Hello,

We supply home therapy equipment to a large medical group. It reviews our contract every year and has already asked about further hand sizes, so as few pieces as possible should change with the size. Please plan for 30,000 sets a year.

We need a robotic glove set for hand rehabilitation after a stroke. A powered glove moves the weak right hand, and a cordless glove on the healthy left hand leads it. When the left hand closes, the right should make a fist within 4 s. When the left opens, the right must open too.

The first size is for a hand 180 mm long, with fingers up to 17 mm wide and 15 mm thick. Counted from straight and added over its joints, each long finger should bend 140 degrees, the thumb and little finger 110. Each digit must carry 0.1 kg at its tip, as with a ball or a cup, and be drawn open with 0.1 N m at each joint. A therapist must be able to leave out any digit by hand.

The weak hand should carry no more than 220 g, and the whole set should weigh at most 550 g. Anything that stands on the table must fit in 125 x 70 x 70 mm, unplugged, and leave the hand 0.8 m of reach.

Patients train indoors, 15 minutes at a time. The set should run for 1.5 hours on a charge and take an ordinary 5 V USB-C charger. The left glove is washed, so its electronics must come out.

A stop key, a flat battery or switching off must free the hand within 2 s. If the electronics fail, something else must limit the force. Resting the left hand on a knee or table must not start a movement. Small batteries must be reachable only with a tool.

Kind regards

The designer's answer:

**1. What a weak finger asks for**

- Carrying 0.1 kg at a fingertip some 90 mm from the knuckle takes 0.09 N m. Opening takes 0.1 N m at each joint.
- With a 15 mm finger and 1.5 mm cloth, the joints lie 9 mm under the glove's surface.
- The drive must push and pull, and must go limp without current.

**2. Air on the back of the fingers**

- Cords and geared motors would need a cord for each direction on every digit, and a gearbox resists being driven back when the current fails. Air only needs a vent.
- A plain elastic tube loses. With its axis 20.5 mm over the joint, a bend of 38 degrees lengthens it by 20.5 x 0.66 = 13.6 mm on a 15.5 mm length.
- Bellows unfold that far, and a vacuum draws them shut again. They lie on the back of the hand, so no more than cloth comes between the fingers and the cup.

**3. Bellows that fit between neighbouring fingers**

- The closest finger roots are 20 mm apart, so the bellows measure 18.5 mm over the crests. They are polyether TPU, 50 Shore D, with a 0.35 mm wall and six folds between clips.
- Thrust at 100 kPa on the 14.2 mm mean diameter: 158 mm² x 0.1 = 15.8 N. At 20.5 mm that gives 0.32 N m.
- At full curl the folds take about 0.11 N m and the cloth 0.06, which leaves about 0.15 N m by estimate.
- Slimmer bellows fail. At 15 mm over the crests the folds are 2.2 mm deep, not 3.95. Stiffness falls with the cube of depth, so they would take over 0.5 N m against 0.25 N m of thrust.

**4. Making the thrust bend the finger, not lift the glove**

- Clips hold the bellows at one height, every 17 mm along the cloth and every 15.5 mm behind the knuckle. Two 1 mm cords a digit run from root anchor to tip anchor. Beyond the knuckle they drop to the level of the joints, so the thrust does not simply stretch the glove.
- Behind the knuckle the thrust would tip the root anchor. A spring steel stay, 12 x 0.8 mm, ties it to the clips. At 110 kPa it bears 17.4 N x 11.9 mm = 207 N mm. Through a row of stitch holes that is 207 / 0.77 mm³ = 270 MPa. Doubled at a hole's edge, it stays under the 965 MPa yield of full-hard 301, the temper to order.
- The back of the glove must stretch 9 x 0.66 = 6 mm over each bending group, so the digits are stretch laminate. The cuff is 2 mm neoprene.
- Twenty-seven equal clips and ten equal anchors serve all digits. A larger hand changes cloth, cords, bellows lengths and tubes.

**5. Pump on the table, finger choice on the wrist**

- Pump and cell on the hand would make 180 + 62 + 48 = 290 g, over the 220 g limit. They go in a controller.
- Choosing digits in the controller would take five more solenoid valves and five hoses that drag on the weak hand, although the brief asks only for a choice by hand.
- One 6 x 4 mm hose therefore feeds a splitter on the cuff, and each digit has a quarter-turn stopcock.
- A two-way stopcock shut on a bent finger would trap its air, and neither stop key nor power switch would free it. These are three-way ones with a plug slotted to order: 14 degrees into the turn a 1 mm hole opens the bellows to the room, and only at 30 degrees is the feed shut.

**6. One pump for both directions**

- The bought diaphragm pump gives 3 L/min free, +130 and -50 kPa. Two three-port valves swap its inlet and outlet.
- An empty fist needs about 120 mL of free air. At a mean 40 mL/s that takes 3 s.
- A third valve is open without current. The stop key's own contact clears a latch, which cuts the return of pump and valves, whatever the controller chip does.
- A spring relief valve opens at 110 kPa, on a branch that nothing switches off.

**7. Fitting the controller**

- End to end, pump and cell need 56 + 68 + 4 mm of walls = 128 mm. They lie side by side, with a cradle for the solenoid valves above.
- Polyurethane tube 5 x 3 mm is bent no tighter than R 12.5. The pump's inlet and its valve are 22.5 mm apart, which allows R 11.25, so that tube is thick-walled silicone.
- Floor slots let air in and slots high in the right end let it out. The pump rests 4 s for every 3 s of running.
- The hose plug locks by a bayonet with detents, so a twisted hose does not release it.

**8. A palm switch that ignores a knee**

- The brief asks only for open and close, so one switch and a 433 MHz sender are enough. Bend sensors would follow part-way movements, which nobody asked for.
- The switch trips 2.55 mm down in a 20 x 14 mm window. A knee of R 50 sinks in 0.5 mm, and a table not at all.
- The coin cell lies under a screwed cover. The transmitter slides out of its pocket under a flap.

**Making 30,000 sets**

- Clips, anchors, stoppers, splitter, manifold, case, rim, keys and switch housing: injection-moulded ABS, with draft and side cores for cross holes. The hose plug is acetal.
- Bellows: blow moulded, one length a digit, with no joint between its two stoppers.
- Cloth: die-cut flat and sewn; fingertips stretched over a last.
- Stays: stamped and tumbled, so that no edge cuts the cloth.
- Lens: laser-cut smoked acrylic.
- Bought: pump, valves, cells, switches, sensor, tubes, screws, O-ring.

**From flat cloth to finished set**

1. Bond the stays to the flat cloth, stitch on clips and anchors, then close the digits, sew the glove and sew the manifold's base to its cuff.
2. Work the bellows into clips and anchors, and bond in the stoppers.
3. Lay the splitter with its tubes in the manifold and screw on the cover. Add stopcocks and branch tubes, and test for leaks.
4. Snap the power switch into the case's wall from outside. Load the rest from above: air socket, vent valve, cell, pump, main board, cradle. Join tubes and leads, then close it with four screws under the feet.
5. Screw up the transmitter and slide it into the left glove.

For service, two screws open the manifold and four the controller.

**Against the brief**

- Fist within 4 s: 3.1 s for a limp hand by calculation, to be tested. Missed for a stiff hand that resists from the start and needs the full 100 kPa. Tubes and bellows hold 80 mL at rest and 130 mL in a fist, so it takes 2 x 130 - 80 = 180 mL of free air. The pump's flow falls from 32 to 12 mL/s as the hand bends, which makes about 180 / 22 = 8.2 s. The pump must give 7 L/min free at the same +130 kPa, as 8.2 s x 3 / 7 = 3.5 s; what that costs in run time, heat, room and mass has to be worked out, and whether fuse and power switch bear its current. Missed too when the left hand closes again before the pump has rested: would cycles of 9 to 26 s suit the exercises?
- Hand of 180 mm: met. The glove runs 201 mm from the cuff's edge to the middle fingertip, so the cuff covers the wrist.
- Fingers of 17 x 15 mm: just met. A finger stall is 19 x 17 mm inside, with 17 mm between its side cords. The left glove's soft half stalls are 57 mm round inside, a finger about 50.
- Bend of 140 and 110 degrees: met by geometry, 165 and 132.
- 0.1 kg at each tip: about 0.15 N m against 0.09 by estimate; to be tested.
- Opening with 0.1 N m: just met by calculation, to be tested. The thumb is worst, with 0.11 N m at 45 kPa of vacuum, as its bending axes are slanted.
- Leaving out a digit: met, by a quarter turn of its stopcock.
- Left hand leads: open. One radio signal is to close the right hand and its absence to open it, but the radio parts on both boards and the chip's program are not in the model yet.
- Mass: met on the hand, with 180 g by estimate. The whole set comes to 470 g with the 3 L/min pump; with the stronger one it has to be added up again.
- Controller size: met with the 3 L/min pump, 109.5 x 60 x 59 mm to the socket's mouth; open with the stronger one.
- Reach of 0.8 m: met, with about 0.95 m of hose.
- 15-minute sessions: the same program is to set the limit at 20; heating to be tested.
- 1.5 hours: met by calculation with the 3 L/min pump, open with the stronger one. Pump and valves running without a pause give 2.6 Ah / 1.75 A = 1.49 h, and the pump's rests stretch that past 2 h.
- USB-C charging: open. The case has the opening, but socket and charger chip are still to be drawn. At 0.3 A a flat cell takes about 9 hours.
- Hand freed within 2 s: about 1.5 s from full pressure by estimate; to be tested. A finger whose stopcock is shut while it is bent empties through the stopcock's own hole. Its bellows hold 14 mL at rest and 25 mL bent, which makes 2 x 25 - 14 = 36 mL of free air. The vent valve's 1.2 mm seat passes 180 / 1.5 = 120 mL/s on average, a 1 mm hole 120 / 1.44 = 83 mL/s, so that takes about 0.4 s.
- Knee and table: met by geometry; soft flesh that bulges into the window is to be tested.
- Second force limit: met. The relief valve's 110 kPa gives at most 0.36 N m a joint, and the pump draws no more than 50 kPa of vacuum, which the stronger one must keep to.
- Battery cover with two screws, removable electronics, few size-dependent pieces: met in the design.

Some weak spots stay open. The thumb closes over the index fingertip and does not pinch pad to pad: is that enough for a ball or a cup? The pump's rests stretch a cycle to 9 s at least, and to about 26 s at the highest settings. Unless that suits the exercises, the pump must be one for continuous running. The folds strain by some 13 % on the outside of the bend, so their life needs a test; if they crack, they need more folds.

**Fists made late**

The model that follows still has the 3 L/min pump. The stronger one holds up its release, because stiff hands miss the 4 s.

design.py (build123d, millimetres) builds the pieces and their assembly, and ends with product, the parts list, where each made piece names the folder of its shop programs. Its other words: bodies: what moves as one, the first standing still; joins: how the copies of a body hold; joints: a tree, each at 0 in the pose drawn; holds_by: the pair that keeps a setting, or hand, or load; springs: their two ends; cables: drawn only; order: each copy with the way it comes from, and how far; show: about six seconds of the product at work; stands: false if it is held, hung or bolted down; set: formed after fitting; flexes: a piece that bends as the hinge; slings: cloth or cord fast to two bodies; yearly: how many are made in a year; spec: the ratings, loads, sizes and flows of such a product; turn: leaves its place by turning; drives: what moves each axis; tools: tool points with their payload. Part 1 of 3:

FILE: design.py
"""Pneumatic hand rehabilitation set: powered right glove, pump controller and cordless left sensing glove."""

import math

from build123d import *


MIN = (Align.CENTER, Align.CENTER, Align.MIN)
X_WAY, Y_WAY, Z_WAY = Vector(1, 0, 0), Vector(0, 1, 0), Vector(0, 0, 1)

# ---------------------------------------------------------------- where the three units are, as worn
# A hand's frame: origin on the back of the cuff's edge, y to the fingers, z out of the back of the hand.
GLOVE = Pos(200, -210, 136) * Rot(0, 0, 13) * Rot(24, 0, 0) * Rot(0, 26, 0)
SENSING = Pos(-161, -184, 100) * Rot(0, 0, 11) * Rot(18, 0, 0) * Rot(0, -20, 0)

# ---------------------------------------------------------------- actuators
PITCH = 17  # clip to clip, along the cloth
BOW = 5  # back-bow of the open hand from clip to clip, degrees
CURL = 38  # travel from clip to clip, from that back-bow to a fist, degrees
AXIS_H = 11.5  # bellows axis over the cloth
JOINT_H = 9  # the wearer's joints under the cloth: the digit bends about them, and the cloth on its back stretches lengthwise
FINGERS = ["index", "middle", "ring", "little"]
STILL = {"thumb": 1, **dict.fromkeys(FINGERS, 2)}  # fold groups behind the knuckle: a stay keeps their length, and cuff and palm strap hold them down on the hand
CREST_D, NECK_D, FOLDS, FOLD_PITCH = 18.5, 12, 6, 2.1
FOLD_ROOT_D, FOLD_R, FOLD_TURN, BELLOWS_WALL = 10.6, 0.5, 1.04, 0.35  # round folds; turn: the width of a crest or root
BELLOWS_GRADE, BELLOWS_MPA = "polyether TPU for blow moulding, 50 Shore D", 90
SPAN = PITCH - (2 * AXIS_H + NECK_D) * math.tan(math.radians(BOW / 2))  # a group of folds with its necks
END_NECK, STOPPER_D, STOPPER_L, STOPPER_WALL, STOPPER_FLANGE = 9, 11.5, 10, 1.2, (13.5, 1.2)  # a stopper stretches each end's neck and is solvent-bonded in it
CLIP_L, CLIP_D = 3.2, 15.4
CLIP_SLIT, CLIP_GRIP, CLIP_LAND, CLIP_FLARE = 2.4, 0.04, 2, 0.15  # the pinched neck goes in by the slit
FOOT_W, SOLE_W, SOLE_T, SOLE_OVER = 3.4, 12, 1.4, 2.7  # the sole stands out before and behind its head, for the needle
STITCH_D, STITCH_PITCH, STITCHES = 1.2, 2.8, 4  # in each of a sole's two rows
ANCHOR_L, ANCHOR_W, ANCHOR_R = 12, 16, 4.5
ANCHOR_BORE = 12.6  # at its narrow end: it clears the neck on its stopper
STAY_T, STAY_TAIL, STAY_R = 0.8, 1.5, 1.5  # the spring steel strip under a root anchor and its clips, and how far it runs on behind the sole
PLAY, LEAD_IN, DRAFT = 0.1, 0.3, 1  # a side; for all mouldings

# ---------------------------------------------------------------- cloth
# A sleeve is a row of flats round a limb: (angle from the back, distance from the limb's axis at y = 0
# and at y = TAPER_L, radius of the bend to the next flat).
# Cloth that follows the hand lies here in flats and round bends
# A sleeve's own seam is sewn shut; it is drawn as a gap of SEAM_GAP
TAPER_L = 100
NEOPRENE_T, LAMINATE_T, BINDING_T, BINDING_W, SEAM_GAP = 2, 1.5, 0.5, 5, 0.4
WRIST_DROP = 23  # the wrist's axis under the back of the cuff
HAND = [(-187, 22, 36, 8), (-78, 31, 56, 10), (-39, 29, 46, 10), (0, 23, 23, 40), (14, 24.5, 28, 9), (90, 30, 51, 19)]
THUMB_FLAT, WEB_FLAT, BACK_FLAT, LITTLE_FLAT = 1, 2, 3, 4
SEAM_Y, PALM_Y = 82, 46  # the cuff's front edge on the back and on the palm
FLAP_Y, FLAP_END_Z, FLAP_R = (5.5, 33.5), -27, 8  # the wrist flap laps 55 over the cuff's thumb half
# The palm strap runs from the little finger's side, behind the knuckles, up between thumb and index
STRAP = [(-180, 12, 12, 12), (-90, 46, 46, 6), (0, 21.5, 21.5, 4), (90, 28, 49, 8)]
STRAP_ENDS, STRAP_W, STRAP_TAB_X, STRAP_TOP_Z = [(-50, 89), (50, 71)], 16, -28, -17
# Digit: (flat that it stands on, root across and along that flat, spread in degrees, fold groups).
DIGITS = {
    "thumb": (THUMB_FLAT, -25, 54, 26, 5),
    "index": (BACK_FLAT, -26.5, 68, 10, 7),
    "middle": (BACK_FLAT, -6.5, 68, -5, 7),
    "ring": (BACK_FLAT, 14, 70, -13, 7),
    "little": (LITTLE_FLAT, 28, 62, -19, 6),
}
# The wearer's joints keep the fingers side by side and swing the thumb across the palm, until its last joint lies on the index's tip;
# here slanted hinges do: (turn in the cloth's plane, roll about the digit)
STEER = {"thumb": (-15, 38), "index": (4, 0), "middle": (0, 0), "ring": (-2, 0), "little": (13, 0)}
STALL_W, STALL_H, THUMB_W, THUMB_H, SHOULDER_R, BELLY_R = 22, 20, 25, 20, 5, 9
OPEN_GROUPS, STRIP_DROP = 2, 10  # a digit's palm side is bare for two groups beyond the knuckle
CORD_D, THREAD_D, ZIGZAG = 1, 0.4, (2, 1.2)  # the cord in a digit's side seams; the cuff's seam: step, swing
ZIGZAG_RUNS = [(THUMB_FLAT, -25, 2), (WEB_FLAT, -26, -19), (BACK_FLAT, -22, -11), (BACK_FLAT, 2, 10)]  # where it shows between the digits: from and to, across a flat
TOPSTITCH = 2  # from an edge or seam to the line of stitches beside it
STALL_EYE = (12, 4)  # across and along: the opening that lets a stall fold at the finger's joint
TIP_ROWS = [(0, 1, 0), (3, 0.99, 0), (7, 0.93, 0), (11, 0.8, 0.1), (14, 0.63, 0.5), (16, 0.44, 1.3), (17, 0.24, 2.6)]  # y, size, drop
WEB_EDGE = [(115, 2), (110, -6), (108, -18), (109, -34), (110.5, -47), (112, -58)]  # between index and thumb, seen from the side: y, z

# ---------------------------------------------------------------- sensing glove
SENSING_DROP, SENSING_L, SENSING_R = 21, 106, 10.5
SENSING_HAND = [(angle, *{0: (21, 13.5), 45: (29, 32), 90: (34, 40)}[min(abs(angle), 180 - abs(angle))], SENSING_R) for angle in range(-180, 180, 45)]
OPENING_AT, OPENING = (-7, 53.5), (33, 19)  # the oval on the back of the hand
TAB_Y, TAB_X = (1, 43), (-49, -4, 28)  # free end, seam, sewn end
HALF_STALL, HALF_STALL_FLAT, HALF_STALL_PITCH, GUSSET_HOLE = (19.4, 21, 27), 3, 19.6, (16, 18)  # width, height, length
HALF_THUMB = Pos(18, 36, -SENSING_DROP) * Rot(0, 0, -60) * Rot(-4, 0, 0)
HALF_THUMB_L, HALF_THUMB_ROWS = 73, [(-180, 13, 10, 9), (-90, 25, 8, 9), (0, 13, 10, 9), (90, 24, 8, 9)]
SIDE_SEAM_FLAT, SIDE_SEAM = 5, [(12, 0), (12, 40), (15, 75), (20, SENSING_L)]  # from the wrist to the index, across and along that flat
POCKET_Y, POCKET_L, POCKET_W, POCKET_H, POCKET_HEM, POCKET_R = 81, 50.6, 32.6, 9.8, 7, 3
POCKET_FLAP, POCKET_SINK = 15, 0.2  # the flap on the wrist's side, and how far the seams draw the pocket's ends into the glove
SHELL, SHELL_R, SHELL_WALL = (49, 31, 10), 4, 1.2
COVER_T, FINGER_WINDOW, WINDOW_FLARE = 2, (20, 14, 5), 10  # the pad lies sunk by the cover's thickness; length, width, corner; degrees
PAD_T, PAD_SKIRT, PAD_GRIP, PAD_FREE = 1.2, 1, 0.12, 0.3  # free: the pad's travel before it meets the button
SENDER, SENDER_R, PALM_SWITCH_X = (46, 28, 1), 2.6, 3
COVER_SCREWS, COVER_SEAT, COVER_WELL, COVER_BOSS, COVER_POST = [(PALM_SWITCH_X, side * 9.6) for side in (-1, 1)], 2, 4.8, 7, 4.6
COIN_X, COIN, COIN_CAN_H, COIN_POLE = -11.3, (20, 3.2), 2.9, 17.6  # CR2032 to IEC 60086
RETAINER, RETAINER_T, RETAINER_BACK, RETAINER_FOOT, RETAINER_PINCH = (15.2, 21, 4), 0.25, 7.4, (5, 23.2), 0.04  # Keystone 3034: its mouth faces the board's end

# ---------------------------------------------------------------- manifold, valves and tubes
MANIFOLD_AT = Pos(5, -2, BINDING_T)
MANIFOLD_L, MANIFOLD_W, MANIFOLD_H, MANIFOLD_R, MANIFOLD_WALL, PORT_H = 59, 32, 16.5, 8, 1.6, 7.5
FIELD_INSET, FIELD_DEPTH = 4, 0.4  # the sunk label field on the cover
PORT_PITCH, REAR_PORT_X, SADDLE_X, MANIFOLD_SCREW = 14, 18, 12.5, (6, -8.6)
GALLERY_D, GALLERY_BORE, GALLERY_L, PORT_ROOT = 7.4, 4.4, 52, 7  # the splitter in the manifold
HOSE_CLAMP, HOSE_SQUEEZE = (11, 1.4), 0.15  # ribs that squeeze hose and thumb tube on their tails, as the rear wall does behind them
TUBE, HOSE, INNER_TUBE = (5, 3), (6, 4), (5, 3)  # outside, bore; polyurethane tube 5 x 3 is bent no tighter than R 12.5
SUCTION_TUBE = (5, 2.5)  # thick-walled silicone, for the close turn from the pump to the inlet valve
BARB_L, BARB_GRIP, BARB_RIDGE, BARB_WALL = 6, 0.2, 0.15, 0.8  # hose tails
VALVE_D, VALVE_H, VALVE_ROOT, PLUG_D, LEVER_L, LEVER_TOP = 8, 10, 5, 5.4, 17, 12
VALVE_VENT = (1, 40)  # a hand valve's hole to the room: diameter, and degrees from x toward the actuator's tail
PLUG_SLOT, PLUG_SLOT_H = [(0, 0), (1.4, 3), (-3, 3), (-3, -1.1)], 1.2  # the slot's outline runs out past the plug
VALVE_Y = 28  # from the manifold's middle
VALVE_SPLAY = {"index": (16, -19), "middle": (8, -7), "ring": (0, 6), "little": (-8, 20)}  # turn in plan, lean
VALVE_RISE = {"index": 4, "middle": 4, "ring": 4, "little": 0}  # toward the actuator's axis, degrees
THUMB_VALVE = Pos(-8, -37, AXIS_H + 6) * Rot(0, 0, -26) * Rot(-20, 0, 0)  # from the thumb's root anchor
THUMB_LOOP = [(-21, -38, 4), (-45, -42, -11), (-62, -24, -27)]
SCREW_D, SCREW_PILOT, SCREW_CLEAR, SCREW_HEAD = 2.2, 1.7, 2.5, 4.2  # thread-forming pan head screws ST2.2
SHORT_SCREW, LONG_SCREW = 6.5, 9.5
HOSE_ROUTE = [(-104, -2, 37), (-128, -24, 26), (-139, -63, 13), (-123, -112, 4.5), (-86, -159, 3.4), (-54, -203, 3.4), (-32, -259, 3.4),
              (-12, -360, 3.4), (28, -445, 3.6), (110, -475, 6), (182, -432, 24), (212, -356, 59), (225, -284, 94)]

# ---------------------------------------------------------------- controller: it stands at the origin, the keys at +x
RIM_L, RIM_W, RIM_R, TOP_Z, RIM_Z, RIM_EDGE = 106, 60, 16, 59, 54, 1.5
CASE_STEP, WALL, FOOT_H, FOOT_D = 0.7, 2, 2, 10  # the feet cover the screws
CASE_L, CASE_W, CASE_R, FLOOR_Z = RIM_L - 2 * CASE_STEP, RIM_W - 2 * CASE_STEP, RIM_R - CASE_STEP, FOOT_H + WALL
BORDER, LENS_T, DECK_T, LIP = 4, 2, 1.6, (1.3, 2)  # lip: thick, deep
LENS_Z, DECK_Z = TOP_Z - LENS_T, TOP_Z - LENS_T - DECK_T
KEY_X, KEY_PITCH, KEY_D, KEY_HOLE, KEY_FLANGE, KEY_TRAVEL = 38, 13, 8.4, 8.9, 0.9, 0.25
KEY_PLAY, LENS_PLAY = 0.35, 0.3  # under the lens, so that no key stays pressed, and round it
KEYS = [(KEY_X, k * KEY_PITCH) for k in (1, 0, -1)]  # stop, start and mode, time and pressure
# All that is inside the case
TOWER_AT, TOWER_D, TOWER_BORE = (42.2, 19.2), 8.2, 5.8
TOWERS = [(sx * TOWER_AT[0], sy * TOWER_AT[1]) for sx in (-1, 1) for sy in (-1, 1)]
VENTS, VENT = [(x, -8) for x in (-32, -28, -24, 1, 5, 9, 19.5, 23.5, 27.5, 38, 42)], (1.6, 14)  # air comes in through the floor
OUTLETS, OUTLET = [(4 * k, 44.5) for k in range(-3, 4)], (1.6, 11)  # and leaves high in the right end
ROCKER_AT = (2.5, 12.5)  # y and z of the power switch, under the hose
ROCKER_RIM, ROCKER_CUT, ROCKER_DEPTH, ROCKER_TILT = (15, 10.5, 1.5), (13.5, 8.5), 10.5, 11  # rocker switch 15 x 10.5 and its cut-out
ROCKER_TABS, ROCKER_TAB = (-5, 0), (0.8, 2.8, 6)
PUMP_AT, PUMP_HEAD, PUMP_MOTOR, PUMP_PORT_Y = (-18.5, -11, 19), (27, 25), (24.4, 31), 5.5  # diameter, length
FOAM_T, FOAM_SQUEEZE, SLEEVE_L, PUMP_SADDLES = 3, 0.8, 5, (14, 33)  # two narrow rings leave the motor's can bare
CELL_AT, CELL_D, CELL_L, CELL_SADDLES, TAPE, CELL_PAD = (0, 14, 14), 18.6, 68, (-22, 22), (40, 8, 1), (10, 8, 4)
CELL_LEADS = (-30.5, 20, 23)
CRADLE_Z, CRADLE_T = PUMP_AT[2] + PUMP_MOTOR[0] / 2 + FOAM_T - FOAM_SQUEEZE, 1.6
# x0, x1, y0, y1: board, cell leads, tubes, vent tube, the way past the air socket and past its tail, motor, pump leads
CRADLE_WINDOWS = [(-29.2, 37, 4.8, 40), (-33, -20, 16, 40), (-39, -21, -21, 0.5), (-60, -30, -13.5, 0.5), (-60, -39.5, -5, 13.3), (-60, -34, -5, 9), (17, 30, -22, -10), (36, 46, -13, -2)]
CRADLE_RIBS = [(-36, 36, -23.8, 8), (-20, 44, 3.9, 3.4)]  # x0, x1, y, height: they flank the valves and keep the rings squeezed
SOLENOID_HEAD, SOLENOID_FRAME, SOLENOID_SIDE_X, SOLENOID_SCREW_X = (9, 11), (13, 20), 7, 27
AIR_Z = CRADLE_Z + CRADLE_T + SOLENOID_FRAME[0] / 2
INLET_VALVE = Pos(PUMP_AT[0], -16.6, AIR_Z) * Rot(90, 0, 0)
VALVE_STAGGER = 16  # the outlet valve stands back, to leave the socket and pressure tubes room for their bends
OUTLET_VALVE = Pos(PUMP_AT[0] + VALVE_STAGGER, -3.3, AIR_Z)
RUN_Y, TEE_ROOT = 16.8, 3
STRAIGHTS = {"Pressure tube": 3, "Socket tube": 9, "Return tube": 14.6}  # from a tube's first tail to its first bend
VENT_CORNER_D, RELIEF_LEG, RELIEF_D, RELIEF_L = 6, 8.5, 7, 12  # the vent tube's corner, and its leg from there to the relief valve
SENSOR_XY, SENSOR_SLANT = (30.3, 11.23), 25  # the glove's line turns off to the tee over the pressure sensor
SENSOR, SENSOR_PORT, SENSOR_TUBE, SENSOR_TAIL_L = (7, 7, 3), (3, 4), (4, 2.5), 3.4  # XGZP6859D
AIR_PORT = (-56.5, 6, AIR_Z)  # the air socket's mouth
SOCKET_D, SOCKET_BORE, SOCKET_DEPTH, SOCKET_FLANGE = 11.4, 7.6, 9, 13.6
VENT_VALVE_AT, VENT_FRAME, VENT_NOSE, VENT_SEAT = (-43.2, -10, FLOOR_Z), (10, 8, 20), (6, 4.5), 1.2  # it stands on the floor, under the air socket's side tail
VENT_POCKET = (1.2, 5)  # its ribs: thick, high
COLLAR_BORE, COLLAR_L, LUG_D, LUG_DEPTH, BAYONET = 8.3, 3.8, 1.8, 2.5, 40  # two lugs lock the plug by a turn of BAYONET degrees
DETENT, LIP_RELIEF, LIP_ROOT_R = (0.35, 0.5, 0.2), 0.5, 0.5  # on each lip of the bayonet: height, lead-in, crest; the lip thins by its relief toward its tip
ORING, ORING_SEAT, ORING_DEPTH, PLUG_GRIP = (5, 1.5), 5.2, 6.4, (9, 13)  # bore, cord; diameter, length
BOARD_Z, BOARD_T, BOARD_LEDGES, BOARD_BACK = 26.2, 1.6, (-12, 12), 25.8
BOARD_SCREWS, BOARD_POST_D, POST_GUSSET = [(side * 37.2, 11) for side in (-1, 1)], 5, (14, 1.5)  # their posts stop the cell at both ends
BOARD_OUTLINE = [(-34, 3.2), (38.2, 3.2), (38.2, -0.5), (49.2, -0.5), (49.2, 14.6), (37.8, 14.6), (37.8, BOARD_BACK), (-27, BOARD_BACK), (-27, 14.6), (-40.2, 14.6), (-40.2, 8.3), (-34, 8.3)]
BOARD_TOP = BOARD_Z + BOARD_T
PH, XH = (2, 4.5, 6, 8), (2.5, 5.8, 7, 9.8)  # JST PH and XH: pitch, depth, height without and with the plug
HEADER_Y, PLUG_PINCH = 22.6, 0.04  # pinch: by which a lead's plug is wider than its socket
HEADERS = {"cell": (-21, HEADER_Y, 3, XH), "display": (-7.8, HEADER_Y, 6, PH), "outlet": (3.3, HEADER_Y, 2, PH), "inlet": (11.3, HEADER_Y, 2, PH),
           "pump": (23.3, HEADER_Y, 2, XH), "vent": (31.1, HEADER_Y, 2, PH), "switch": (-24, 8.4, 2, XH)}  # x, y, poles, series
USB_AT = (49.5, 5.5, BOARD_TOP + 1.6)  # the mouth of the USB-C socket
USB_OPENING = (13, 7.2, 1)  # with its corner radius: it takes the grip of a USB-C plug, 12.35 x 6.5 at most
DISPLAY_Z, DISPLAY_T = 49.6, 1.6
DISPLAY_OUTLINE = [(-22, -12.5), (-7.5, -12.5), (-7.5, -16.6), (44, -16.6), (44, 16.6), (-22, 16.6)]  # the step clears the inlet valve's port
DISPLAY_TOP = DISPLAY_Z + DISPLAY_T
DISPLAY_SCREWS, DIGITS_AT, DIGIT_PITCH, WINDOW = [(-6, 12.5), (29.5, -13), (29.5, 13)], (10, -4), 7.6, (33, 13)
DISPLAY_SOCKET, LINK_POLES = (2.5, 15.2), HEADERS["display"][2]  # the mouth of a JST SH socket


def spot(place, x=0, y=0, z=0):
    return (place * Pos(x, y, z)).position


def way(place, x=0, y=0, z=0):
    return (spot(place, x, y, z) - place.position).normalized()


def flat_plane(row, drop, grow=0):
    """One flat of a sleeve; z points out of it."""
    angle, near, far = math.radians(row[0]), row[1], row[2]
    out = Vector(math.sin(angle), 0, math.cos(angle))
    return Plane(out * near - Z_WAY * drop, (out.Z, 0, -out.X), out - Y_WAY * (far - near) / TAPER_L).offset(grow)


def limb(rows, drop, y0, y1, grow=0):
    """The solid that a sleeve encloses from y0 to y1."""
    planes = [flat_plane(row, drop, grow) for row in rows]
    with BuildPart() as solid:
        with Locations((0, (y0 + y1) / 2, 0)):
            Box(300, y1 - y0, 300)
        for plane in planes:
            split(bisect_by=plane, keep=Keep.BOTTOM)
        for row, a, b in zip(rows, planes, planes[1:] + planes[:1]):
            corner = min(solid.edges(), key=lambda e: sum(abs(p.to_local_coords(e @ t).Z) for p in (a, b) for t in (0, 1)))
            fillet(corner, row[3] + grow)
    return solid.part


def skin(solid, keep):
    """The outside of a cloth panel: what lies within keep of a limb's sides."""
    sides = [f for f in solid.faces() if abs(f.normal_at().Y) < 0.99]
    return Shell([face for side in sides if (part := side & keep) for face in part.faces()])


def cloth(outside, thickness):
    with BuildPart() as panel:
        add(Solid.thicken(outside, -thickness))
    return panel.part


def stations(name):
    """The frames of a digit's root anchor, clips and tip anchor on the cloth, in the hand's frame."""
    flat, x, y, spread, groups = DIGITS[name]
    frames = [flat_plane(HAND[flat], WRIST_DROP).location * Pos(x, y, STAY_T) * Rot(0, 0, spread)]
    for k in range(groups):
        frames.append(frames[-1] * (Pos(0, SPAN, 0) if k < STILL[name] else Rot(BOW / 2, 0, 0) * Pos(0, PITCH, 0) * Rot(BOW / 2, 0, 0)))
    return frames


def knuckle(name):
    """A digit's last station on the hand, where its own cloth begins."""
    return stations(name)[STILL[name]]


def group(name, k):
    """The middle of the cloth under fold group k."""
    return stations(name)[k] * (Pos(0, SPAN / 2, 0) if k < STILL[name] else Rot(BOW / 2, 0, 0) * Pos(0, PITCH / 2, 0))


def anchor_places(name):
    """A digit's root and tip anchors; y points to its folds."""
    return stations(name)[0], group(name, DIGITS[name][4] - 1) * Pos(0, PITCH / 2, 0) * Rot(0, 0, 180)


def hinge_place(name, k):
    """Fold group k bends the digit about this x axis."""
    return group(name, k) * Pos(0, 0, -JOINT_H) * Rot(0, 0, STEER[name][0]) * Rot(0, STEER[name][1], 0)


def beyond_thumb():
    """The room that the thumb's stall takes, past its last clip on the cuff."""
    with BuildPart() as room:
        with Locations(knuckle("thumb") * Pos(THUMB_W / 2, 0, 10)):
            Box(80, 80, 90, align=(Align.MAX, Align.MIN, Align.MAX))
    return room.part


def cuff_room(y0, y1):
    """A stretch of the wrist, slit along the middle of the palm."""
    with BuildPart() as room:
        with Locations((0, y0, -WRIST_DROP)):
            Box(200, y1 - y0, 200, align=(Align.CENTER, Align.MIN, Align.CENTER))
        with Locations((0, 0, -WRIST_DROP)):
            Box(4, 300, 100, align=(Align.CENTER, Align.CENTER, Align.MAX), mode=Mode.SUBTRACT)
    return room.part


def cuff_skin():
    with BuildPart() as keep:
        add(cuff_room(0, SEAM_Y))
        add(beyond_thumb(), mode=Mode.SUBTRACT)
        with BuildSketch(Plane.XZ.offset(-PALM_Y)):  # the palm stays bare
            Polygon((-40, -100), (100, -100), (100, -32), (-40, -32), align=None)
        extrude(amount=-SEAM_Y, mode=Mode.SUBTRACT)
    return skin(limb(HAND, WRIST_DROP, -5, 120), keep.part)


def binding_skin():
    return skin(limb(HAND, WRIST_DROP, -5, 120, BINDING_T), cuff_room(0, BINDING_W))


def flap_skin():
    width, middle = FLAP_Y[1] - FLAP_Y[0], sum(FLAP_Y) / 2
    with BuildPart() as keep:
        with BuildSketch(Plane.YZ):
            with Locations((middle, FLAP_END_Z - 50)):
                RectangleRounded(width, 100, FLAP_R)
        extrude(amount=-100)
        with Locations((0, middle, -WRIST_DROP)):
            Box(100, width, 60, align=(Align.MIN, Align.CENTER, Align.MAX))
    return skin(limb(HAND, WRIST_DROP, -5, 120, NEOPRENE_T), keep.part)


def strap_skin():
    with BuildPart() as keep:
        with BuildSketch(Plane.XY.offset(1)):
            Polygon(*[(x, y - STRAP_W / 2) for x, y in STRAP_ENDS], *[(x, y + STRAP_W / 2) for x, y in STRAP_ENDS[::-1]], align=None)
        extrude(amount=-60)
        with Locations((STRAP_TAB_X, 0, STRAP_TOP_Z)):
            Box(100, 200, 50, align=Align.MIN, mode=Mode.SUBTRACT)
    return skin(limb(STRAP, WRIST_DROP, 50, 110), keep.part)


def panel_skin():
    ends = [spot(knuckle(name), side * STALL_W / 2) for name in FINGERS for side in (-1, 1)]
    ends[0] = spot(knuckle("index"), -STALL_W / 2 - 1)
    beside = spot(knuckle("index"), -STALL_W / 2 - 9, 2 * PITCH)
    with BuildPart() as keep:
        with BuildSketch(Plane.XY.offset(5)):
            Polygon((-120, SEAM_Y), (70, SEAM_Y), (70, SEAM_Y + 6), *[(p.X, p.Y) for p in (*ends[::-1], beside)], (-120, beside.Y), align=None)
        extrude(amount=-70)
        with Locations((20, 0, -18)):
            Box(130, 300, 60, align=(Align.CENTER, Align.CENTER, Align.MAX), mode=Mode.SUBTRACT)
        add(beyond_thumb(), mode=Mode.SUBTRACT)
        with BuildSketch(Plane.YZ):
            with BuildLine():
                Spline(*WEB_EDGE)
                Polyline(WEB_EDGE[-1], (150, WEB_EDGE[-1][1]), (150, WEB_EDGE[0][1]), WEB_EDGE[0])
            make_face()
        extrude(amount=-120, mode=Mode.SUBTRACT)
    return skin(limb(HAND, WRIST_DROP, -5, 120), keep.part)


def stall_rows(width, height):
    return [(-180, height / 2, height / 2, BELLY_R), (-90, width / 2, width / 2, SHOULDER_R), (0, height / 2, height / 2, SHOULDER_R), (90, width / 2, width / 2, BELLY_R)]


def section_skin(width, height, depth=40, eye=None):
    """A digit's cloth from clip to clip, mitred for the back-bow."""
    # The clips are sewn on while it is flat. A digit's cloth is one stall on one strip; here it has a zigzag butt seam under each clip
    lean = math.tan(math.radians(BOW / 2))
    with BuildPart() as keep:
        with BuildSketch(Plane.YZ):
            Polygon(*[(side * (PITCH / 2 - z * lean), z) for side, z in ((-1, 1), (-1, -depth), (1, -depth), (1, 1))], align=None)
        extrude(amount=width, both=True)
        with Locations((0, 0, -height)):
            Box(SEAM_GAP, 2 * PITCH, height, mode=Mode.SUBTRACT)
        if eye:
            with BuildSketch(Plane.XY.offset(-height / 2)):
                with Locations((0, PITCH / 2 + height * lean)):
                    Ellipse(eye[0] / 2, eye[1])
            extrude(amount=-height, mode=Mode.SUBTRACT)
    return skin(limb(stall_rows(width, height), height / 2, -PITCH, PITCH), keep.part)


def thimble(width, height, wall=0, lead=0):
    """A fingertip, or the room in it. lead: how far it runs on behind its open end."""
    rows = [(-lead, 1, 0)] * bool(lead) + TIP_ROWS
    with BuildPart() as tip:
        for y, size, drop in rows:
            inset = wall * min(size * 1.1, 1)
            w, h, top = width * size - 2 * inset, height * size - 2 * inset, -drop - inset
            with BuildSketch(Plane.XZ.offset(-(y - wall * (1 - size) * 1.2))) as ring:
                with Locations((0, top - h / 2)):
                    Rectangle(w, h)
                fillet(ring.vertices().group_by(Axis.Y)[-1], SHOULDER_R * size - inset * 0.6)
                fillet(ring.vertices().group_by(Axis.Y)[0], BELLY_R * size - inset)
        loft()
    return tip.part


def make_cuff():
    return cloth(cuff_skin(), NEOPRENE_T)


def make_cuff_binding():
    return cloth(binding_skin(), BINDING_T)


def make_wrist_flap():
    return cloth(flap_skin(), NEOPRENE_T)


def make_palm_strap():
    return cloth(strap_skin(), LAMINATE_T)


def make_back_panel():
    return cloth(panel_skin(), LAMINATE_T)


def make_knuckle_strip():
    return cloth(section_skin(STALL_W, STALL_H, STRIP_DROP), LAMINATE_T)


def make_finger_stall():
    return cloth(section_skin(STALL_W, STALL_H), LAMINATE_T)


def make_stall_band():
    return cloth(section_skin(STALL_W, STALL_H, eye=STALL_EYE), LAMINATE_T)


def make_thumb_strip():
    return cloth(section_skin(THUMB_W, THUMB_H, STRIP_DROP), LAMINATE_T)


def make_thumb_stall():
    return cloth(section_skin(THUMB_W, THUMB_H), LAMINATE_T)


def tip_cloth(width, height):
    with BuildPart() as tip:
        add(thimble(width, height, 0, 3))
        add(thimble(width, height, LAMINATE_T, 4), mode=Mode.SUBTRACT)
        split(bisect_by=Plane.XZ, keep=Keep.BOTTOM)
    return tip.part


def make_finger_tip():
    return tip_cloth(STALL_W, STALL_H)


def make_thumb_tip():
    return tip_cloth(THUMB_W, THUMB_H)


def sensing_limb(grow=0):
    return limb(SENSING_HAND, SENSING_DROP, -5, SENSING_L + 2, grow)


def half_thumb_limb(grow=0):
    return HALF_THUMB * limb(HALF_THUMB_ROWS, 0, 0, HALF_THUMB_L + 2, grow)


def sensing_skin():
    with BuildPart() as keep:
        Box(200, SENSING_L, 200, align=(Align.CENTER, Align.MIN, Align.CENTER))
        with Locations((0, 0, -SENSING_DROP)):
            Box(SEAM_GAP, 300, 100, align=(Align.CENTER, Align.CENTER, Align.MAX), mode=Mode.SUBTRACT)
        with BuildSketch(Plane.XY.offset(1)):
            with Locations(OPENING_AT):
                Ellipse(OPENING[0] / 2, OPENING[1] / 2)
        extrude(amount=-SENSING_DROP, mode=Mode.SUBTRACT)
        add(half_thumb_limb(-LAMINATE_T), mode=Mode.SUBTRACT)
        with Locations((0, 0, -SENSING_DROP)):  # the seam from the thumb to the wrist
            Box(100, HALF_THUMB.position.Y + 10, SEAM_GAP, align=(Align.MIN, Align.MIN, Align.CENTER), mode=Mode.SUBTRACT)
    return skin(sensing_limb(), keep.part)


def half_thumb_skin():
    # Its edge is turned in and sewn all round; here it is pressed into the glove's edge
    with BuildPart() as keep:
        with Locations(HALF_THUMB):
            Box(100, HALF_THUMB_L, 100, align=(Align.CENTER, Align.MIN, Align.CENTER))
            Box(SEAM_GAP, 300, 100, align=(Align.CENTER, Align.CENTER, Align.MAX), mode=Mode.SUBTRACT)
        add(sensing_limb(0.2), mode=Mode.SUBTRACT)
    return skin(limb(HALF_THUMB_ROWS, 0, -5, HALF_THUMB_L + 2), HALF_THUMB.inverse() * keep.part)


def half_stall_skin():
    width, height, length = HALF_STALL
    rows = [(angle, size / 2, size / 2, (width - HALF_STALL_FLAT) / 2) for angle, size in ((-180, height), (-90, width), (0, height), (90, width))]
    with BuildPart() as keep:
        Box(50, length, 50, align=(Align.CENTER, Align.MIN, Align.CENTER))
        Box(SEAM_GAP, 100, 50, align=(Align.CENTER, Align.CENTER, Align.MAX), mode=Mode.SUBTRACT)
    return skin(limb(rows, 0, -2, length + 2), keep.part)


def tab_skin(x0, x1):
    """The wrist tab lies on the back of the sensing glove and stands out on the little finger's side."""
    rows = [(-180, 60, 60, 1), *SENSING_HAND[3:7]]
    with BuildPart() as keep:
        with BuildSketch(Plane.XY.offset(5)) as plan:
            with Locations((TAB_X[0], TAB_Y[0])):
                Rectangle(TAB_X[2] - TAB_X[0], TAB_Y[1] - TAB_Y[0], align=Align.MIN)
            fillet(plan.vertices().group_by(Axis.X)[0].sort_by(Axis.Y)[-1], 16)
            fillet(plan.vertices().group_by(Axis.X)[0].sort_by(Axis.Y)[0], 6)
            with Locations((x0, -50)):
                Rectangle(x1 - x0, 150, align=Align.MIN, mode=Mode.INTERSECT)
        extrude(amount=-45)
    return skin(limb(rows, SENSING_DROP, -5, 60, NEOPRENE_T), keep.part)


def tab_root_skin():
    return tab_skin(TAB_X[1], TAB_X[2] + 1)


def tab_end_skin():
    return tab_skin(TAB_X[0] - 1, TAB_X[1])


def pocket_skin():
    """Sewn to the palm at both ends and on the fingers' side; the transmitter goes in under the flap on the wrist's side."""
    end, side, top = POCKET_L / 2 + LAMINATE_T, POCKET_W / 2 + LAMINATE_T, POCKET_H + LAMINATE_T
    with BuildLine(Plane.YZ.offset(POCKET_R - end)) as across:
        FilletPolyline((-side - POCKET_FLAP, LAMINATE_T), (-side, LAMINATE_T), (-side, top), (side, top), (side, LAMINATE_T), (side + POCKET_HEM, LAMINATE_T), radius=POCKET_R)
    with BuildLine(Plane.XZ.offset(POCKET_R - side)) as along:
        FilletPolyline((-end, -POCKET_SINK), (-end, top), (end, top), (end, -POCKET_SINK), radius=POCKET_R)
    ends = Shell.extrude(along.wire(), -Y_WAY * 2 * (side - POCKET_R)).faces().sort_by(Axis.Z)[:-1]
    return Shell([*Shell.extrude(across.wire(), X_WAY * 2 * (end - POCKET_R)).faces(), *ends])


def make_sensing_body():
    return cloth(sensing_skin(), LAMINATE_T)


def make_half_thumb():
    return cloth(half_thumb_skin(), LAMINATE_T)


def make_half_stall():
    return cloth(half_stall_skin(), LAMINATE_T)


def half_stall_xs():
    return [(k - 1.5) * HALF_STALL_PITCH for k in range(4)]


def make_gusset():
    """Closes the sensing glove between the fingers."""
    end = limb(SENSING_HAND, 0, 0, SENSING_L).faces().sort_by(Axis.Y)[-1]
    with BuildPart() as gusset:
        with BuildSketch():
            add(Plane.XZ.offset(-SENSING_L).to_local_coords(end))
            with Locations(*[(x, 0) for x in half_stall_xs()]):
                SlotOverall(GUSSET_HOLE[1], GUSSET_HOLE[0], rotation=90, mode=Mode.SUBTRACT)
        extrude(amount=LAMINATE_T, dir=Z_WAY)
    return gusset.part


def make_tab_root():
    return cloth(tab_root_skin(), NEOPRENE_T)


def make_tab_end():
    return cloth(tab_end_skin(), NEOPRENE_T)


def make_palm_pocket():
    return cloth(pocket_skin(), LAMINATE_T)


def turned(points, place=Location()):
    """A body of revolution about z from (radius, z) points."""
    with BuildPart() as body:
        with BuildSketch(Plane.XZ):
            Polygon(*points, align=None)
        revolve(axis=Axis.Z)
    return place * body.part


def aim(at, direction):
    """A place whose z points along direction."""
    return Plane(at, z_dir=direction).location


def barb(tube, place):
    """A hose tail along z for that tube, without its bore."""
    r = tube[1] / 2 + BARB_GRIP
    return turned([(0, 0), (r, 0), (r, BARB_L - 3.4), (r + BARB_RIDGE, BARB_L - 3), (r - 0.05, BARB_L), (0, BARB_L)], place)


def barb_bore(tube):
    return tube[1] - 2 * BARB_WALL


def rod(d, length, place):
    return turned([(0, 0), (d / 2, 0), (d / 2, length), (0, length)], place)


def fold_line(groups, behind, ahead, pitch=FOLD_PITCH):
    """The middle of a bellows' wall, as (radius, y), with necks drawn out at its ends; y = 0 is the middle of the first group of folds."""
    (neck, root, crest), first = ((d - BELLOWS_WALL) / 2 for d in (NECK_D, FOLD_ROOT_D, CREST_D)), -FOLDS * pitch / 2
    span, turn = SPAN + FOLDS * (pitch - FOLD_PITCH), FOLD_TURN / 2
    wave = [(r, first + k * pitch + y) for k in range(FOLDS) for r, y in ((root, turn), (crest, pitch / 2 - turn), (crest, pitch / 2 + turn), (root, pitch - turn))]
    folds = [(neck, wave[0][1]), *wave[1:-1], (neck, wave[-1][1])]
    return [(neck, -span / 2 - behind), *[(r, y + k * span) for k in range(groups) for r, y in folds], (neck, (groups - 0.5) * span + ahead)]


def corrugated(groups, behind=0, ahead=0):
    # A digit's bellows is one blown tube with no joint in it. To bend with the hinges it is drawn in lengths that meet inside the clips
    with BuildPart() as tube:
        with BuildSketch():
            with BuildLine():
                FilletPolyline(*fold_line(groups, behind + 1, ahead + 1), radius=FOLD_R)
                offset(amount=BELLOWS_WALL / 2, side=Side.BOTH)
            make_face()
            with Locations((0, -SPAN / 2 - behind)):
                Rectangle(CREST_D, behind + groups * SPAN + ahead, align=Align.MIN, mode=Mode.INTERSECT)
        revolve(axis=Axis.Y)
    return tube.part


def make_bellows_root():
    return corrugated(STILL["middle"], behind=END_NECK)


def make_bellows():
    return corrugated(1)


def make_bellows_end():
    return corrugated(1, ahead=END_NECK)


def footed(head, y=0):
    """The outline across a digit of a clip or anchor at y: its head on a short foot and a sole."""
    with BuildSketch(Plane.XZ.offset(-y)) as outline:
        if head:
            with Locations((0, AXIS_H)):
                add(head)
            Rectangle(FOOT_W, AXIS_H / 2, align=(Align.CENTER, Align.MIN))
        Rectangle(SOLE_W, SOLE_T, align=(Align.CENTER, Align.MIN))
    return outline.sketch


def stitch_holes(behind, ahead):
    """A row of holes behind a head and one before it, both open to the needle."""
    rows = (behind - SOLE_OVER / 2, ahead + SOLE_OVER / 2)
    return [rod(STITCH_D, SOLE_T + 1, Pos((k - (STITCHES - 1) / 2) * STITCH_PITCH, y, -1)) for k in range(STITCHES) for y in rows]


def make_clip():
    """A ring round the bellows' neck, between two groups of folds."""
    r, face = NECK_D / 2, CLIP_L / 2
    with BuildSketch() as head:
        Circle(CLIP_D / 2)
        Rectangle(CLIP_SLIT, CLIP_D, align=(Align.CENTER, Align.MIN), mode=Mode.SUBTRACT)
    with BuildPart() as clip:
        for side in (-1, 1):
            extrude(footed(head.sketch), amount=face, dir=Y_WAY * side, taper=DRAFT)
            extrude(footed(None), amount=face + SOLE_OVER, dir=Y_WAY * side, taper=DRAFT)
        add(turned([(0, -face), (r + CLIP_FLARE, -face), (r - CLIP_GRIP, -CLIP_LAND / 2), (r - CLIP_GRIP, CLIP_LAND / 2), (r + CLIP_FLARE, face), (0, face)], aim((0, 0, AXIS_H), Y_WAY)), mode=Mode.SUBTRACT)
        add(stitch_holes(-face, face), mode=Mode.SUBTRACT)
    return clip.part


ANCHOR_BACK = aim((0, CLIP_L / 2 - ANCHOR_L, AXIS_H), Y_WAY)
ROOT_BARB = ANCHOR_BACK * Rot(180, 0, 0)


def anchor_bore():
    r = ANCHOR_BORE / 2
    return turned([(0, STOPPER_FLANGE[1]), (r, STOPPER_FLANGE[1]), (r + 0.12, ANCHOR_L - LEAD_IN), (r + 0.12 + LEAD_IN, ANCHOR_L), (0, ANCHOR_L)], ANCHOR_BACK)


def make_anchor():
    """The block at each end of an actuator: the bellows' neck goes in from the front, the stopper from behind."""
    front = CLIP_L / 2
    with BuildSketch() as head:
        RectangleRounded(ANCHOR_W, ANCHOR_W, ANCHOR_R)
    with BuildPart() as block:
        extrude(footed(head.sketch, front), amount=ANCHOR_L, dir=-Y_WAY, taper=DRAFT * 0.6)
        extrude(footed(None, front), amount=ANCHOR_L + SOLE_OVER, dir=-Y_WAY, taper=DRAFT * 0.6)
        extrude(footed(None, front), amount=SOLE_OVER, dir=Y_WAY, taper=DRAFT * 0.6)
        add([anchor_bore(), rod(STOPPER_FLANGE[0] + 2 * PLAY, STOPPER_FLANGE[1], ANCHOR_BACK)], mode=Mode.SUBTRACT)
        add(stitch_holes(front - ANCHOR_L, front), mode=Mode.SUBTRACT)
    return block.part


def stay(groups):
    """Bonded between the soles and the cloth and stitched through with them, it ties a root anchor to the clips behind the knuckle and keeps it from tipping; y = 0 is the anchor's station."""
    face = CLIP_L / 2
    back = face - ANCHOR_L - SOLE_OVER - STAY_TAIL
    with BuildPart() as strip:
        with BuildSketch():
            with Locations((0, back)):
                RectangleRounded(SOLE_W, groups * SPAN - back, STAY_R, align=(Align.CENTER, Align.MIN))
        extrude(amount=STAY_T)
        add(stitch_holes(face - ANCHOR_L, face), mode=Mode.SUBTRACT)
        for k in range(1, groups + 1):
            add(stitch_holes(k * SPAN - face, k * SPAN + face), mode=Mode.SUBTRACT)
    return strip.part


def make_finger_stay():
    return stay(STILL["middle"])


def make_thumb_stay():
    return stay(STILL["thumb"])


def stopper_hollow():
    return turned([(0, STOPPER_WALL + 0.2), (STOPPER_D / 2 - STOPPER_WALL - 0.15, STOPPER_WALL + 0.2), (STOPPER_D / 2 - STOPPER_WALL, STOPPER_L), (0, STOPPER_L)])


def make_tip_stopper():
    """z runs from its flange, which is bonded into the anchor, into the bellows' neck."""
    r, (flange, thick) = STOPPER_D / 2, STOPPER_FLANGE
    with BuildPart() as stopper:
        add(turned([(0, 0), (flange / 2, 0), (flange / 2, thick), (r + 0.09, thick), (r, STOPPER_L - 1), (r - LEAD_IN, STOPPER_L), (0, STOPPER_L)]))
        add(stopper_hollow(), mode=Mode.SUBTRACT)
    return stopper.part


def make_root_stopper():
    with BuildPart() as stopper:
        add([make_tip_stopper(), barb(TUBE, Rot(180, 0, 0))])
        add(rod(barb_bore(TUBE), BARB_L + 3, Pos(0, 0, -BARB_L)), mode=Mode.SUBTRACT)
    return stopper.part


def slab(length, width, radius, z, height, taper=0, edge=0):
    """A round-cornered block from z, up or down; it narrows away from z by taper, and its far edge is rounded by edge."""
    with BuildPart() as block:
        with BuildSketch(Plane.XY.offset(z)):
            RectangleRounded(length, width, radius)
        extrude(amount=abs(height), dir=Z_WAY * math.copysign(1, height), taper=taper)
        if edge:
            fillet(block.faces().sort_by(Axis.Z)[-1 if height > 0 else 0].edges(), edge)
    return block.part


def post(d, at, height, taper=DRAFT):
    """A boss or core pin, d across at its root at, up or down."""
    return turned([(0, 0), (d / 2, 0), (d / 2 - abs(height) * math.tan(math.radians(taper)), height), (0, height)], Pos(at))


def pilot(at, depth, d=SCREW_PILOT):
    """The cored hole for a thread-forming screw or a dowel, with a lead-in."""
    r, side = d / 2, math.copysign(1, depth)
    return turned([(0, 0), (r + LEAD_IN, 0), (r + 0.04, LEAD_IN * side), (r + 0.04 - abs(depth) * math.tan(math.radians(DRAFT * 0.6)), depth), (0, depth)], Pos(at))


def rib(length, width, at, height):
    with BuildPart() as wall:
        with BuildSketch(Plane(at)):
            Rectangle(length, width)
        extrude(amount=abs(height), dir=Z_WAY * math.copysign(1, height), taper=DRAFT * 0.6)
    return wall.part


def ports():
    """The splitter's hose tails in the manifold's frame: name: (tube, place of the tail's root)."""
    front = {name: (TUBE, aim(((k - 1.5) * PORT_PITCH, PORT_ROOT, PORT_H), Y_WAY)) for k, name in enumerate(VALVE_SPLAY)}
    return {**front, "thumb": (TUBE, aim((-REAR_PORT_X, -PORT_ROOT, PORT_H), -Y_WAY)), "hose": (HOSE, aim((REAR_PORT_X, -PORT_ROOT, PORT_H), -Y_WAY))}


GALLERY = aim((-GALLERY_L / 2, 0, PORT_H), X_WAY)


def gallery_bore():
    return turned([(0, 1.5), (GALLERY_BORE / 2 - 0.45, 1.5), (GALLERY_BORE / 2, GALLERY_L - 2), (GALLERY_BORE / 2, GALLERY_L), (0, GALLERY_L)], GALLERY)


def make_splitter():
    with BuildPart() as splitter:
        add(rod(GALLERY_D, GALLERY_L, GALLERY))
        for tube, place in ports().values():
            add([rod(tube[0], PORT_ROOT, place * Pos(0, 0, -PORT_ROOT)), barb(tube, place)])
        add(gallery_bore(), mode=Mode.SUBTRACT)
        for tube, place in ports().values():
            add(rod(barb_bore(tube), PORT_ROOT + BARB_L, place * Pos(0, 0, -PORT_ROOT)), mode=Mode.SUBTRACT)
    return splitter.part


def make_gallery_plug():
    r = GALLERY_BORE / 2 - PLAY
    with BuildPart() as plug:
        add(turned([(0, -2), (r - 0.3, -2), (r, -1.7), (r, 0), (GALLERY_D / 2, 0), (GALLERY_D / 2, 1.2), (0, 1.2)]))
    return plug.part


def manifold_body(height):
    return slab(MANIFOLD_L, MANIFOLD_W, MANIFOLD_R, PORT_H, height, DRAFT * 1.5, 2 if height > 0 else 1)


def manifold_half(height):
    """A shell of the manifold from the tubes' level, up or down, with its saddles for the splitter."""
    side, inside = math.copysign(1, height), abs(height) - MANIFOLD_WALL
    with BuildPart() as half:
        add(manifold_body(height))
        add(slab(MANIFOLD_L - 2 * MANIFOLD_WALL, MANIFOLD_W - 2 * MANIFOLD_WALL, MANIFOLD_R - MANIFOLD_WALL, PORT_H, side * inside, DRAFT * 1.5, 0.6), mode=Mode.SUBTRACT)
        add([rib(1.2, GALLERY_D + 4, (x, 0, PORT_H + side * inside), -side * inside) for x in (-SADDLE_X, SADDLE_X)])
        add([rib(*HOSE_CLAMP, (x, -PORT_ROOT - BARB_L / 3, PORT_H + side * inside), -side * inside) for x in (-REAR_PORT_X, REAR_PORT_X)])
        add(rod(GALLERY_D + 2 * PLAY, GALLERY_L, GALLERY), mode=Mode.SUBTRACT)
        add([rod(tube[0] + (0.6 if name in VALVE_SPLAY else -2 * HOSE_SQUEEZE), 14, place) for name, (tube, place) in ports().items()], mode=Mode.SUBTRACT)
    return half.part

MANIFOLD_SCREWS = [(side * MANIFOLD_SCREW[0], MANIFOLD_SCREW[1]) for side in (-1, 1)]
MANIFOLD_SEAT = PORT_H - 1.5  # the screws' heads bear here
PAD_Y, PAD, PAD_STITCHES = 10.6, (32, 7), (6, 3.4, 4, 2)  # the sewing pad: pitches and counts of its holes
DOWELS, DOWEL = [(side * PORT_PITCH, 11) for side in (-1, 1)], (1.8, 2.5)  # diameter, length


def manifold_underside():
    """Screw wells, and the stitch holes in the sewing pad."""
    wells = [hole for x, y in MANIFOLD_SCREWS for hole in (post(5.2, (x, y, 0), MANIFOLD_SEAT), rod(SCREW_CLEAR, PORT_H - MANIFOLD_SEAT, Pos(x, y, MANIFOLD_SEAT)))]
    return wells + [rod(1.4, MANIFOLD_WALL + 1, Pos(0, PAD_Y, -1) * at) for at in GridLocations(*PAD_STITCHES).local_locations]


def label_field():
    return slab(MANIFOLD_L - 2 * FIELD_INSET, MANIFOLD_W - 2 * FIELD_INSET, MANIFOLD_R - FIELD_INSET, MANIFOLD_H, -FIELD_DEPTH)


def make_manifold_base():
    with BuildPart() as base:
        add(manifold_half(-PORT_H))
        add(Pos(0, PAD_Y) * slab(*PAD, 2, 0, -BINDING_T))
        add([post(7.6, (x, y, 1), PORT_H - 1) for x, y in MANIFOLD_SCREWS] + [post(4.6, (x, y, 1), PORT_H - 1) for x, y in DOWELS])
        add(manifold_underside() + [pilot((x, y, PORT_H), MANIFOLD_WALL - PORT_H, DOWEL[0] + 0.2) for x, y in DOWELS], mode=Mode.SUBTRACT)
    return base.part


def make_manifold_cover():
    ceiling = MANIFOLD_H - MANIFOLD_WALL
    with BuildPart() as cover:
        add(manifold_half(MANIFOLD_H - PORT_H))
        add(label_field(), mode=Mode.SUBTRACT)
        add([post(4.8, (x, y, ceiling), PORT_H - ceiling) for x, y in MANIFOLD_SCREWS])
        add([pin for x, y in DOWELS for pin in (post(2.6, (x, y, ceiling), PORT_H - ceiling), post(DOWEL[0], (x, y, PORT_H), -DOWEL[1], 3))])
        add([pilot((x, y, PORT_H), ceiling - PORT_H) for x, y in MANIFOLD_SCREWS], mode=Mode.SUBTRACT)
    return cover.part


VALVE_TAILS = [aim((0, side * VALVE_ROOT, 0), Y_WAY * side) for side in (-1, 1)]


def valve_bore():
    return rod(barb_bore(TUBE), 2 * (VALVE_ROOT + BARB_L), VALVE_TAILS[1] * Pos(0, 0, -2 * VALVE_ROOT - BARB_L))


def make_valve_body():
    with BuildPart() as body:
        Cylinder(VALVE_D / 2, VALVE_H)
        Cylinder(TUBE[0] / 2, 2 * VALVE_ROOT, rotation=(90, 0, 0))
        add([barb(TUBE, tail) for tail in VALVE_TAILS])
        Cylinder(PLUG_D / 2, VALVE_H, mode=Mode.SUBTRACT)
        add(rod(VALVE_VENT[0], VALVE_D, Rot(0, 0, VALVE_VENT[1]) * aim((0, 0, 0), X_WAY)), mode=Mode.SUBTRACT)
        add(valve_bore(), mode=Mode.SUBTRACT)
    return body.part


def make_valve_plug():
    """Its slot keeps the actuator's tail open all through the turn: to the feed, and from 14 degrees on to the room. The feed is shut at 30."""
    r, top = PLUG_D / 2, VALVE_H / 2
    with BuildPart() as plug:
        add(turned([(0, -top - 1), (r, -top - 1), (r + 0.5, -top), (r, -top), (r, top), (VALVE_D / 2, top), (VALVE_D / 2, LEVER_TOP - 3), (r, LEVER_TOP - 1.5), (0, LEVER_TOP - 1.5)]))
        with BuildSketch(Plane.XY.offset(top + 2)):
            Ellipse(2, LEVER_L / 2)
        extrude(amount=LEVER_TOP - top - 2)
        with BuildSketch():
            Polygon(*PLUG_SLOT, align=None)
        extrude(amount=PLUG_SLOT_H / 2, both=True, mode=Mode.SUBTRACT)
        add(valve_bore(), mode=Mode.SUBTRACT)
    return plug.part


def valve_place(name):
    """A hand valve in the hand's frame."""
    if name == "thumb":
        return stations(name)[0] * THUMB_VALVE
    turn, lean = VALVE_SPLAY[name]
    mouth = MANIFOLD_AT * Pos(ports()[name][1].position.X, MANIFOLD_W / 2 - 1, PORT_H)
    return mouth * Rot(VALVE_RISE[name], 0, turn) * Pos(0, VALVE_Y - MANIFOLD_W / 2 + 1, 0) * Rot(0, lean, 0)


def knee(start, end, out, back):
    """Where two arcs meet that give the widest bends between two tails, so that a short tube stays open."""
    chord, spread = end - start, 2 - 2 * out.dot(back)
    if out.dot(back) < -0.999:  # the tails point the same way, and start stands back: the tube swings out before it turns
        return (start + end + (out * chord.dot(out) - chord).normalized() * chord.length) / 2
    lead = chord.dot(out + back)
    leg = chord.dot(chord) / (lead + math.sqrt(lead ** 2 + spread * chord.dot(chord)))
    return (start + end + (out - back) * leg) / 2


def tubing(size, a, b, through=(), straight=0):
    """A tube pushed over the hose tails at a and b: a half circle if they stand side by side. straight: how far it runs on from a's tail before it bends."""
    start, end, out, back = spot(a, z=BARB_L + straight), spot(b, z=BARB_L), way(a, z=1), way(b, z=-1)
    with BuildPart() as tube:
        with BuildSketch(Plane(a).offset(BARB_L + straight)):
            Circle(size[0] / 2)
            Circle(size[1] / 2, mode=Mode.SUBTRACT)
        if out.dot(back) < -0.999 and abs(out.dot(end - start)) < 0.01 and not through:
            revolve(axis=Axis((start + end) / 2, out.cross(end - start)), revolution_arc=180)
        else:
            with BuildLine() as path:
                if through:
                    Spline(start, *through, end, tangents=(out, back), tangent_scalars=(1, 1))
                elif out.get_angle(end - start) + out.get_angle(back) < 0.1:
                    Line(start, end)
                else:
                    first = TangentArc(start, knee(start, end, out, back), tangent=out)
                    TangentArc(first @ 1, end, tangent=first % 1)
            sweep(path=path.wire())
        near, far = tube.faces().filter_by(GeomType.PLANE).sort_by_distance(start)
        extrude(near, amount=BARB_L + straight)
        extrude(far, amount=BARB_L)
    return tube.part


def make_feed_tube(name):
    """From the splitter to a hand valve."""
    return tubing(TUBE, MANIFOLD_AT * ports()[name][1], valve_place(name) * VALVE_TAILS[0], THUMB_LOOP if name == "thumb" else ())


def make_branch_tube(name):
    """From a hand valve to its actuator."""
    return tubing(TUBE, valve_place(name) * VALVE_TAILS[1], stations(name)[0] * ROOT_BARB)


SOCKET_MOUTH = aim(AIR_PORT, X_WAY)
SOCKET_BRANCH = VENT_VALVE_AT[0] - AIR_PORT[0]
SOCKET_TAILS = [Pos(0, 0, SOCKET_BRANCH + INNER_TUBE[0] / 2), aim((0, TEE_ROOT, SOCKET_BRANCH), Y_WAY)]  # to the pump's valves, to the vent valve
SOCKET_TAIL = SOCKET_MOUTH * SOCKET_TAILS[0]
PLUG_TAIL = aim(Vector(AIR_PORT) - X_WAY * PLUG_GRIP[1], -X_WAY)
PUMP = aim(PUMP_AT, X_WAY)
PUMP_END_X = PUMP_AT[0] + PUMP_HEAD[1] + PUMP_MOTOR[1]
SLEEVE_D, SLEEVE_WRAP = PUMP_MOTOR[0] + 2 * FOAM_T, 356


def wall_x(z):
    """The inside of the case's end walls at height z."""
    return CASE_L / 2 - WALL - (RIM_Z - z) * math.tan(math.radians(DRAFT))


def case_room():
    return slab(CASE_L - 2 * WALL, CASE_W - 2 * WALL, CASE_R - WALL, RIM_Z, FLOOR_Z - RIM_Z, DRAFT, 1)


ROCKER = Plane((-wall_x(ROCKER_AT[1]) - WALL, *ROCKER_AT), x_dir=Y_WAY, z_dir=-X_WAY).location * Rot(-DRAFT, 0, 0)  # on the left wall; z points out


def left_openings(length=4):
    """For the air socket and the power switch."""
    with BuildPart() as cut_out:
        with BuildSketch(Plane.YZ.offset(0.3 - wall_x(ROCKER_AT[1]))):
            with Locations(ROCKER_AT):
                Rectangle(*ROCKER_CUT)
        extrude(amount=-length)
    return [rod(SOCKET_D + 2 * PLAY, length, aim((0.3 - wall_x(AIR_Z), *AIR_PORT[1:]), -X_WAY)), cut_out.part]


def right_openings(length=4):
    """For the USB-C plug and the warm air."""
    with BuildPart() as openings:
        with BuildSketch(Plane.YZ.offset(wall_x(USB_AT[2]) - 0.3)):
            with Locations(USB_AT[1:]):
                RectangleRounded(*USB_OPENING)
            with Locations(*OUTLETS):
                RectangleRounded(*OUTLET, 0.7)
        extrude(amount=length, taper=-DRAFT)
    return openings.part.solids()


def tower(width, x, y, z0, z1, reach):
    """A screw tower, or its well: round about the screw, and drawn out by reach into the case's corner."""
    with BuildPart() as column:
        with BuildSketch(Plane((x, y, z0), x_dir=(math.copysign(1, x), math.copysign(1, y), 0), z_dir=Z_WAY)):
            with Locations((reach / 2, 0)):
                SlotCenterToCenter(reach, width)
        extrude(amount=z1 - z0, taper=DRAFT * 0.6)
    return column.part


def case_underside():
    """The screw wells and air vents in the case's floor."""
    wells = [tower(TOWER_BORE, x, y, FOOT_H, CRADLE_Z - WALL, 1) for x, y in TOWERS]
    return wells + [rod(SCREW_CLEAR, WALL, Pos(x, y, CRADLE_Z - WALL)) for x, y in TOWERS] + [Pos(x, y, 0) * slab(*VENT, 0.7, FOOT_H, WALL) for x, y in VENTS]


def vent_pocket():
    """Two ribs that locate the vent valve, between the left wall and a screw tower."""
    (x, y, z), (thick, high) = VENT_VALVE_AT, VENT_POCKET
    dx, dy = ((size + thick) / 2 + PLAY for size in VENT_FRAME[:2])
    return [rib(thick, dy, (x + dx, y, z), high), rib(dx, thick, (x, y + dy, z), high)]


def make_case():
    with BuildPart() as saddles:
        add([rib(1.4, 24, (x, PUMP_AT[1], FLOOR_Z), 10) for x in PUMP_SADDLES] + [rib(1.4, CELL_D + 3, (x, CELL_AT[1], FLOOR_Z), CELL_AT[2] - FLOOR_Z) for x in CELL_SADDLES])
        add([rod(SLEEVE_D - 2 * FOAM_SQUEEZE, 60, PUMP), rod(CELL_D + 0.2, CELL_L, Pos(-CELL_L / 2, 0, 0) * aim(CELL_AT, X_WAY))], mode=Mode.SUBTRACT)
    with BuildPart() as case:
        add(slab(CASE_L, CASE_W, CASE_R, RIM_Z, FOOT_H - RIM_Z, DRAFT, 2))
        add(case_room(), mode=Mode.SUBTRACT)
        add([saddles.part, *vent_pocket()])
        add([tower(TOWER_D, x, y, FLOOR_Z, CRADLE_Z, 8) & case_room() for x, y in TOWERS])
        add([rib(1.6, 4, (x, BOARD_BACK, FLOOR_Z), BOARD_Z - FLOOR_Z) for x in BOARD_LEDGES])
        add([post(BOARD_POST_D, (x, y, FLOOR_Z), BOARD_Z - FLOOR_Z, 0.6) for x, y in BOARD_SCREWS])
        add([rib(*POST_GUSSET, (x + math.copysign(POST_GUSSET[0] / 2, x), y, FLOOR_Z), BOARD_Z - FLOOR_Z - 2) & case_room() for x, y in BOARD_SCREWS])
        add(rib(1.4, 12, (PUMP_AT[0] - 1.2, PUMP_AT[1], FLOOR_Z), 8))  # stops the pump if the case is dropped
        add([pilot((x, y, BOARD_Z), -SHORT_SCREW - 1) for x, y in BOARD_SCREWS], mode=Mode.SUBTRACT)
        add(case_underside() + left_openings() + right_openings(), mode=Mode.SUBTRACT)
    return case.part


def rim_inset(by, z, height, taper=0, edge=0):
    return slab(RIM_L - 2 * by, RIM_W - 2 * by, RIM_R - by, z, height, taper, edge)
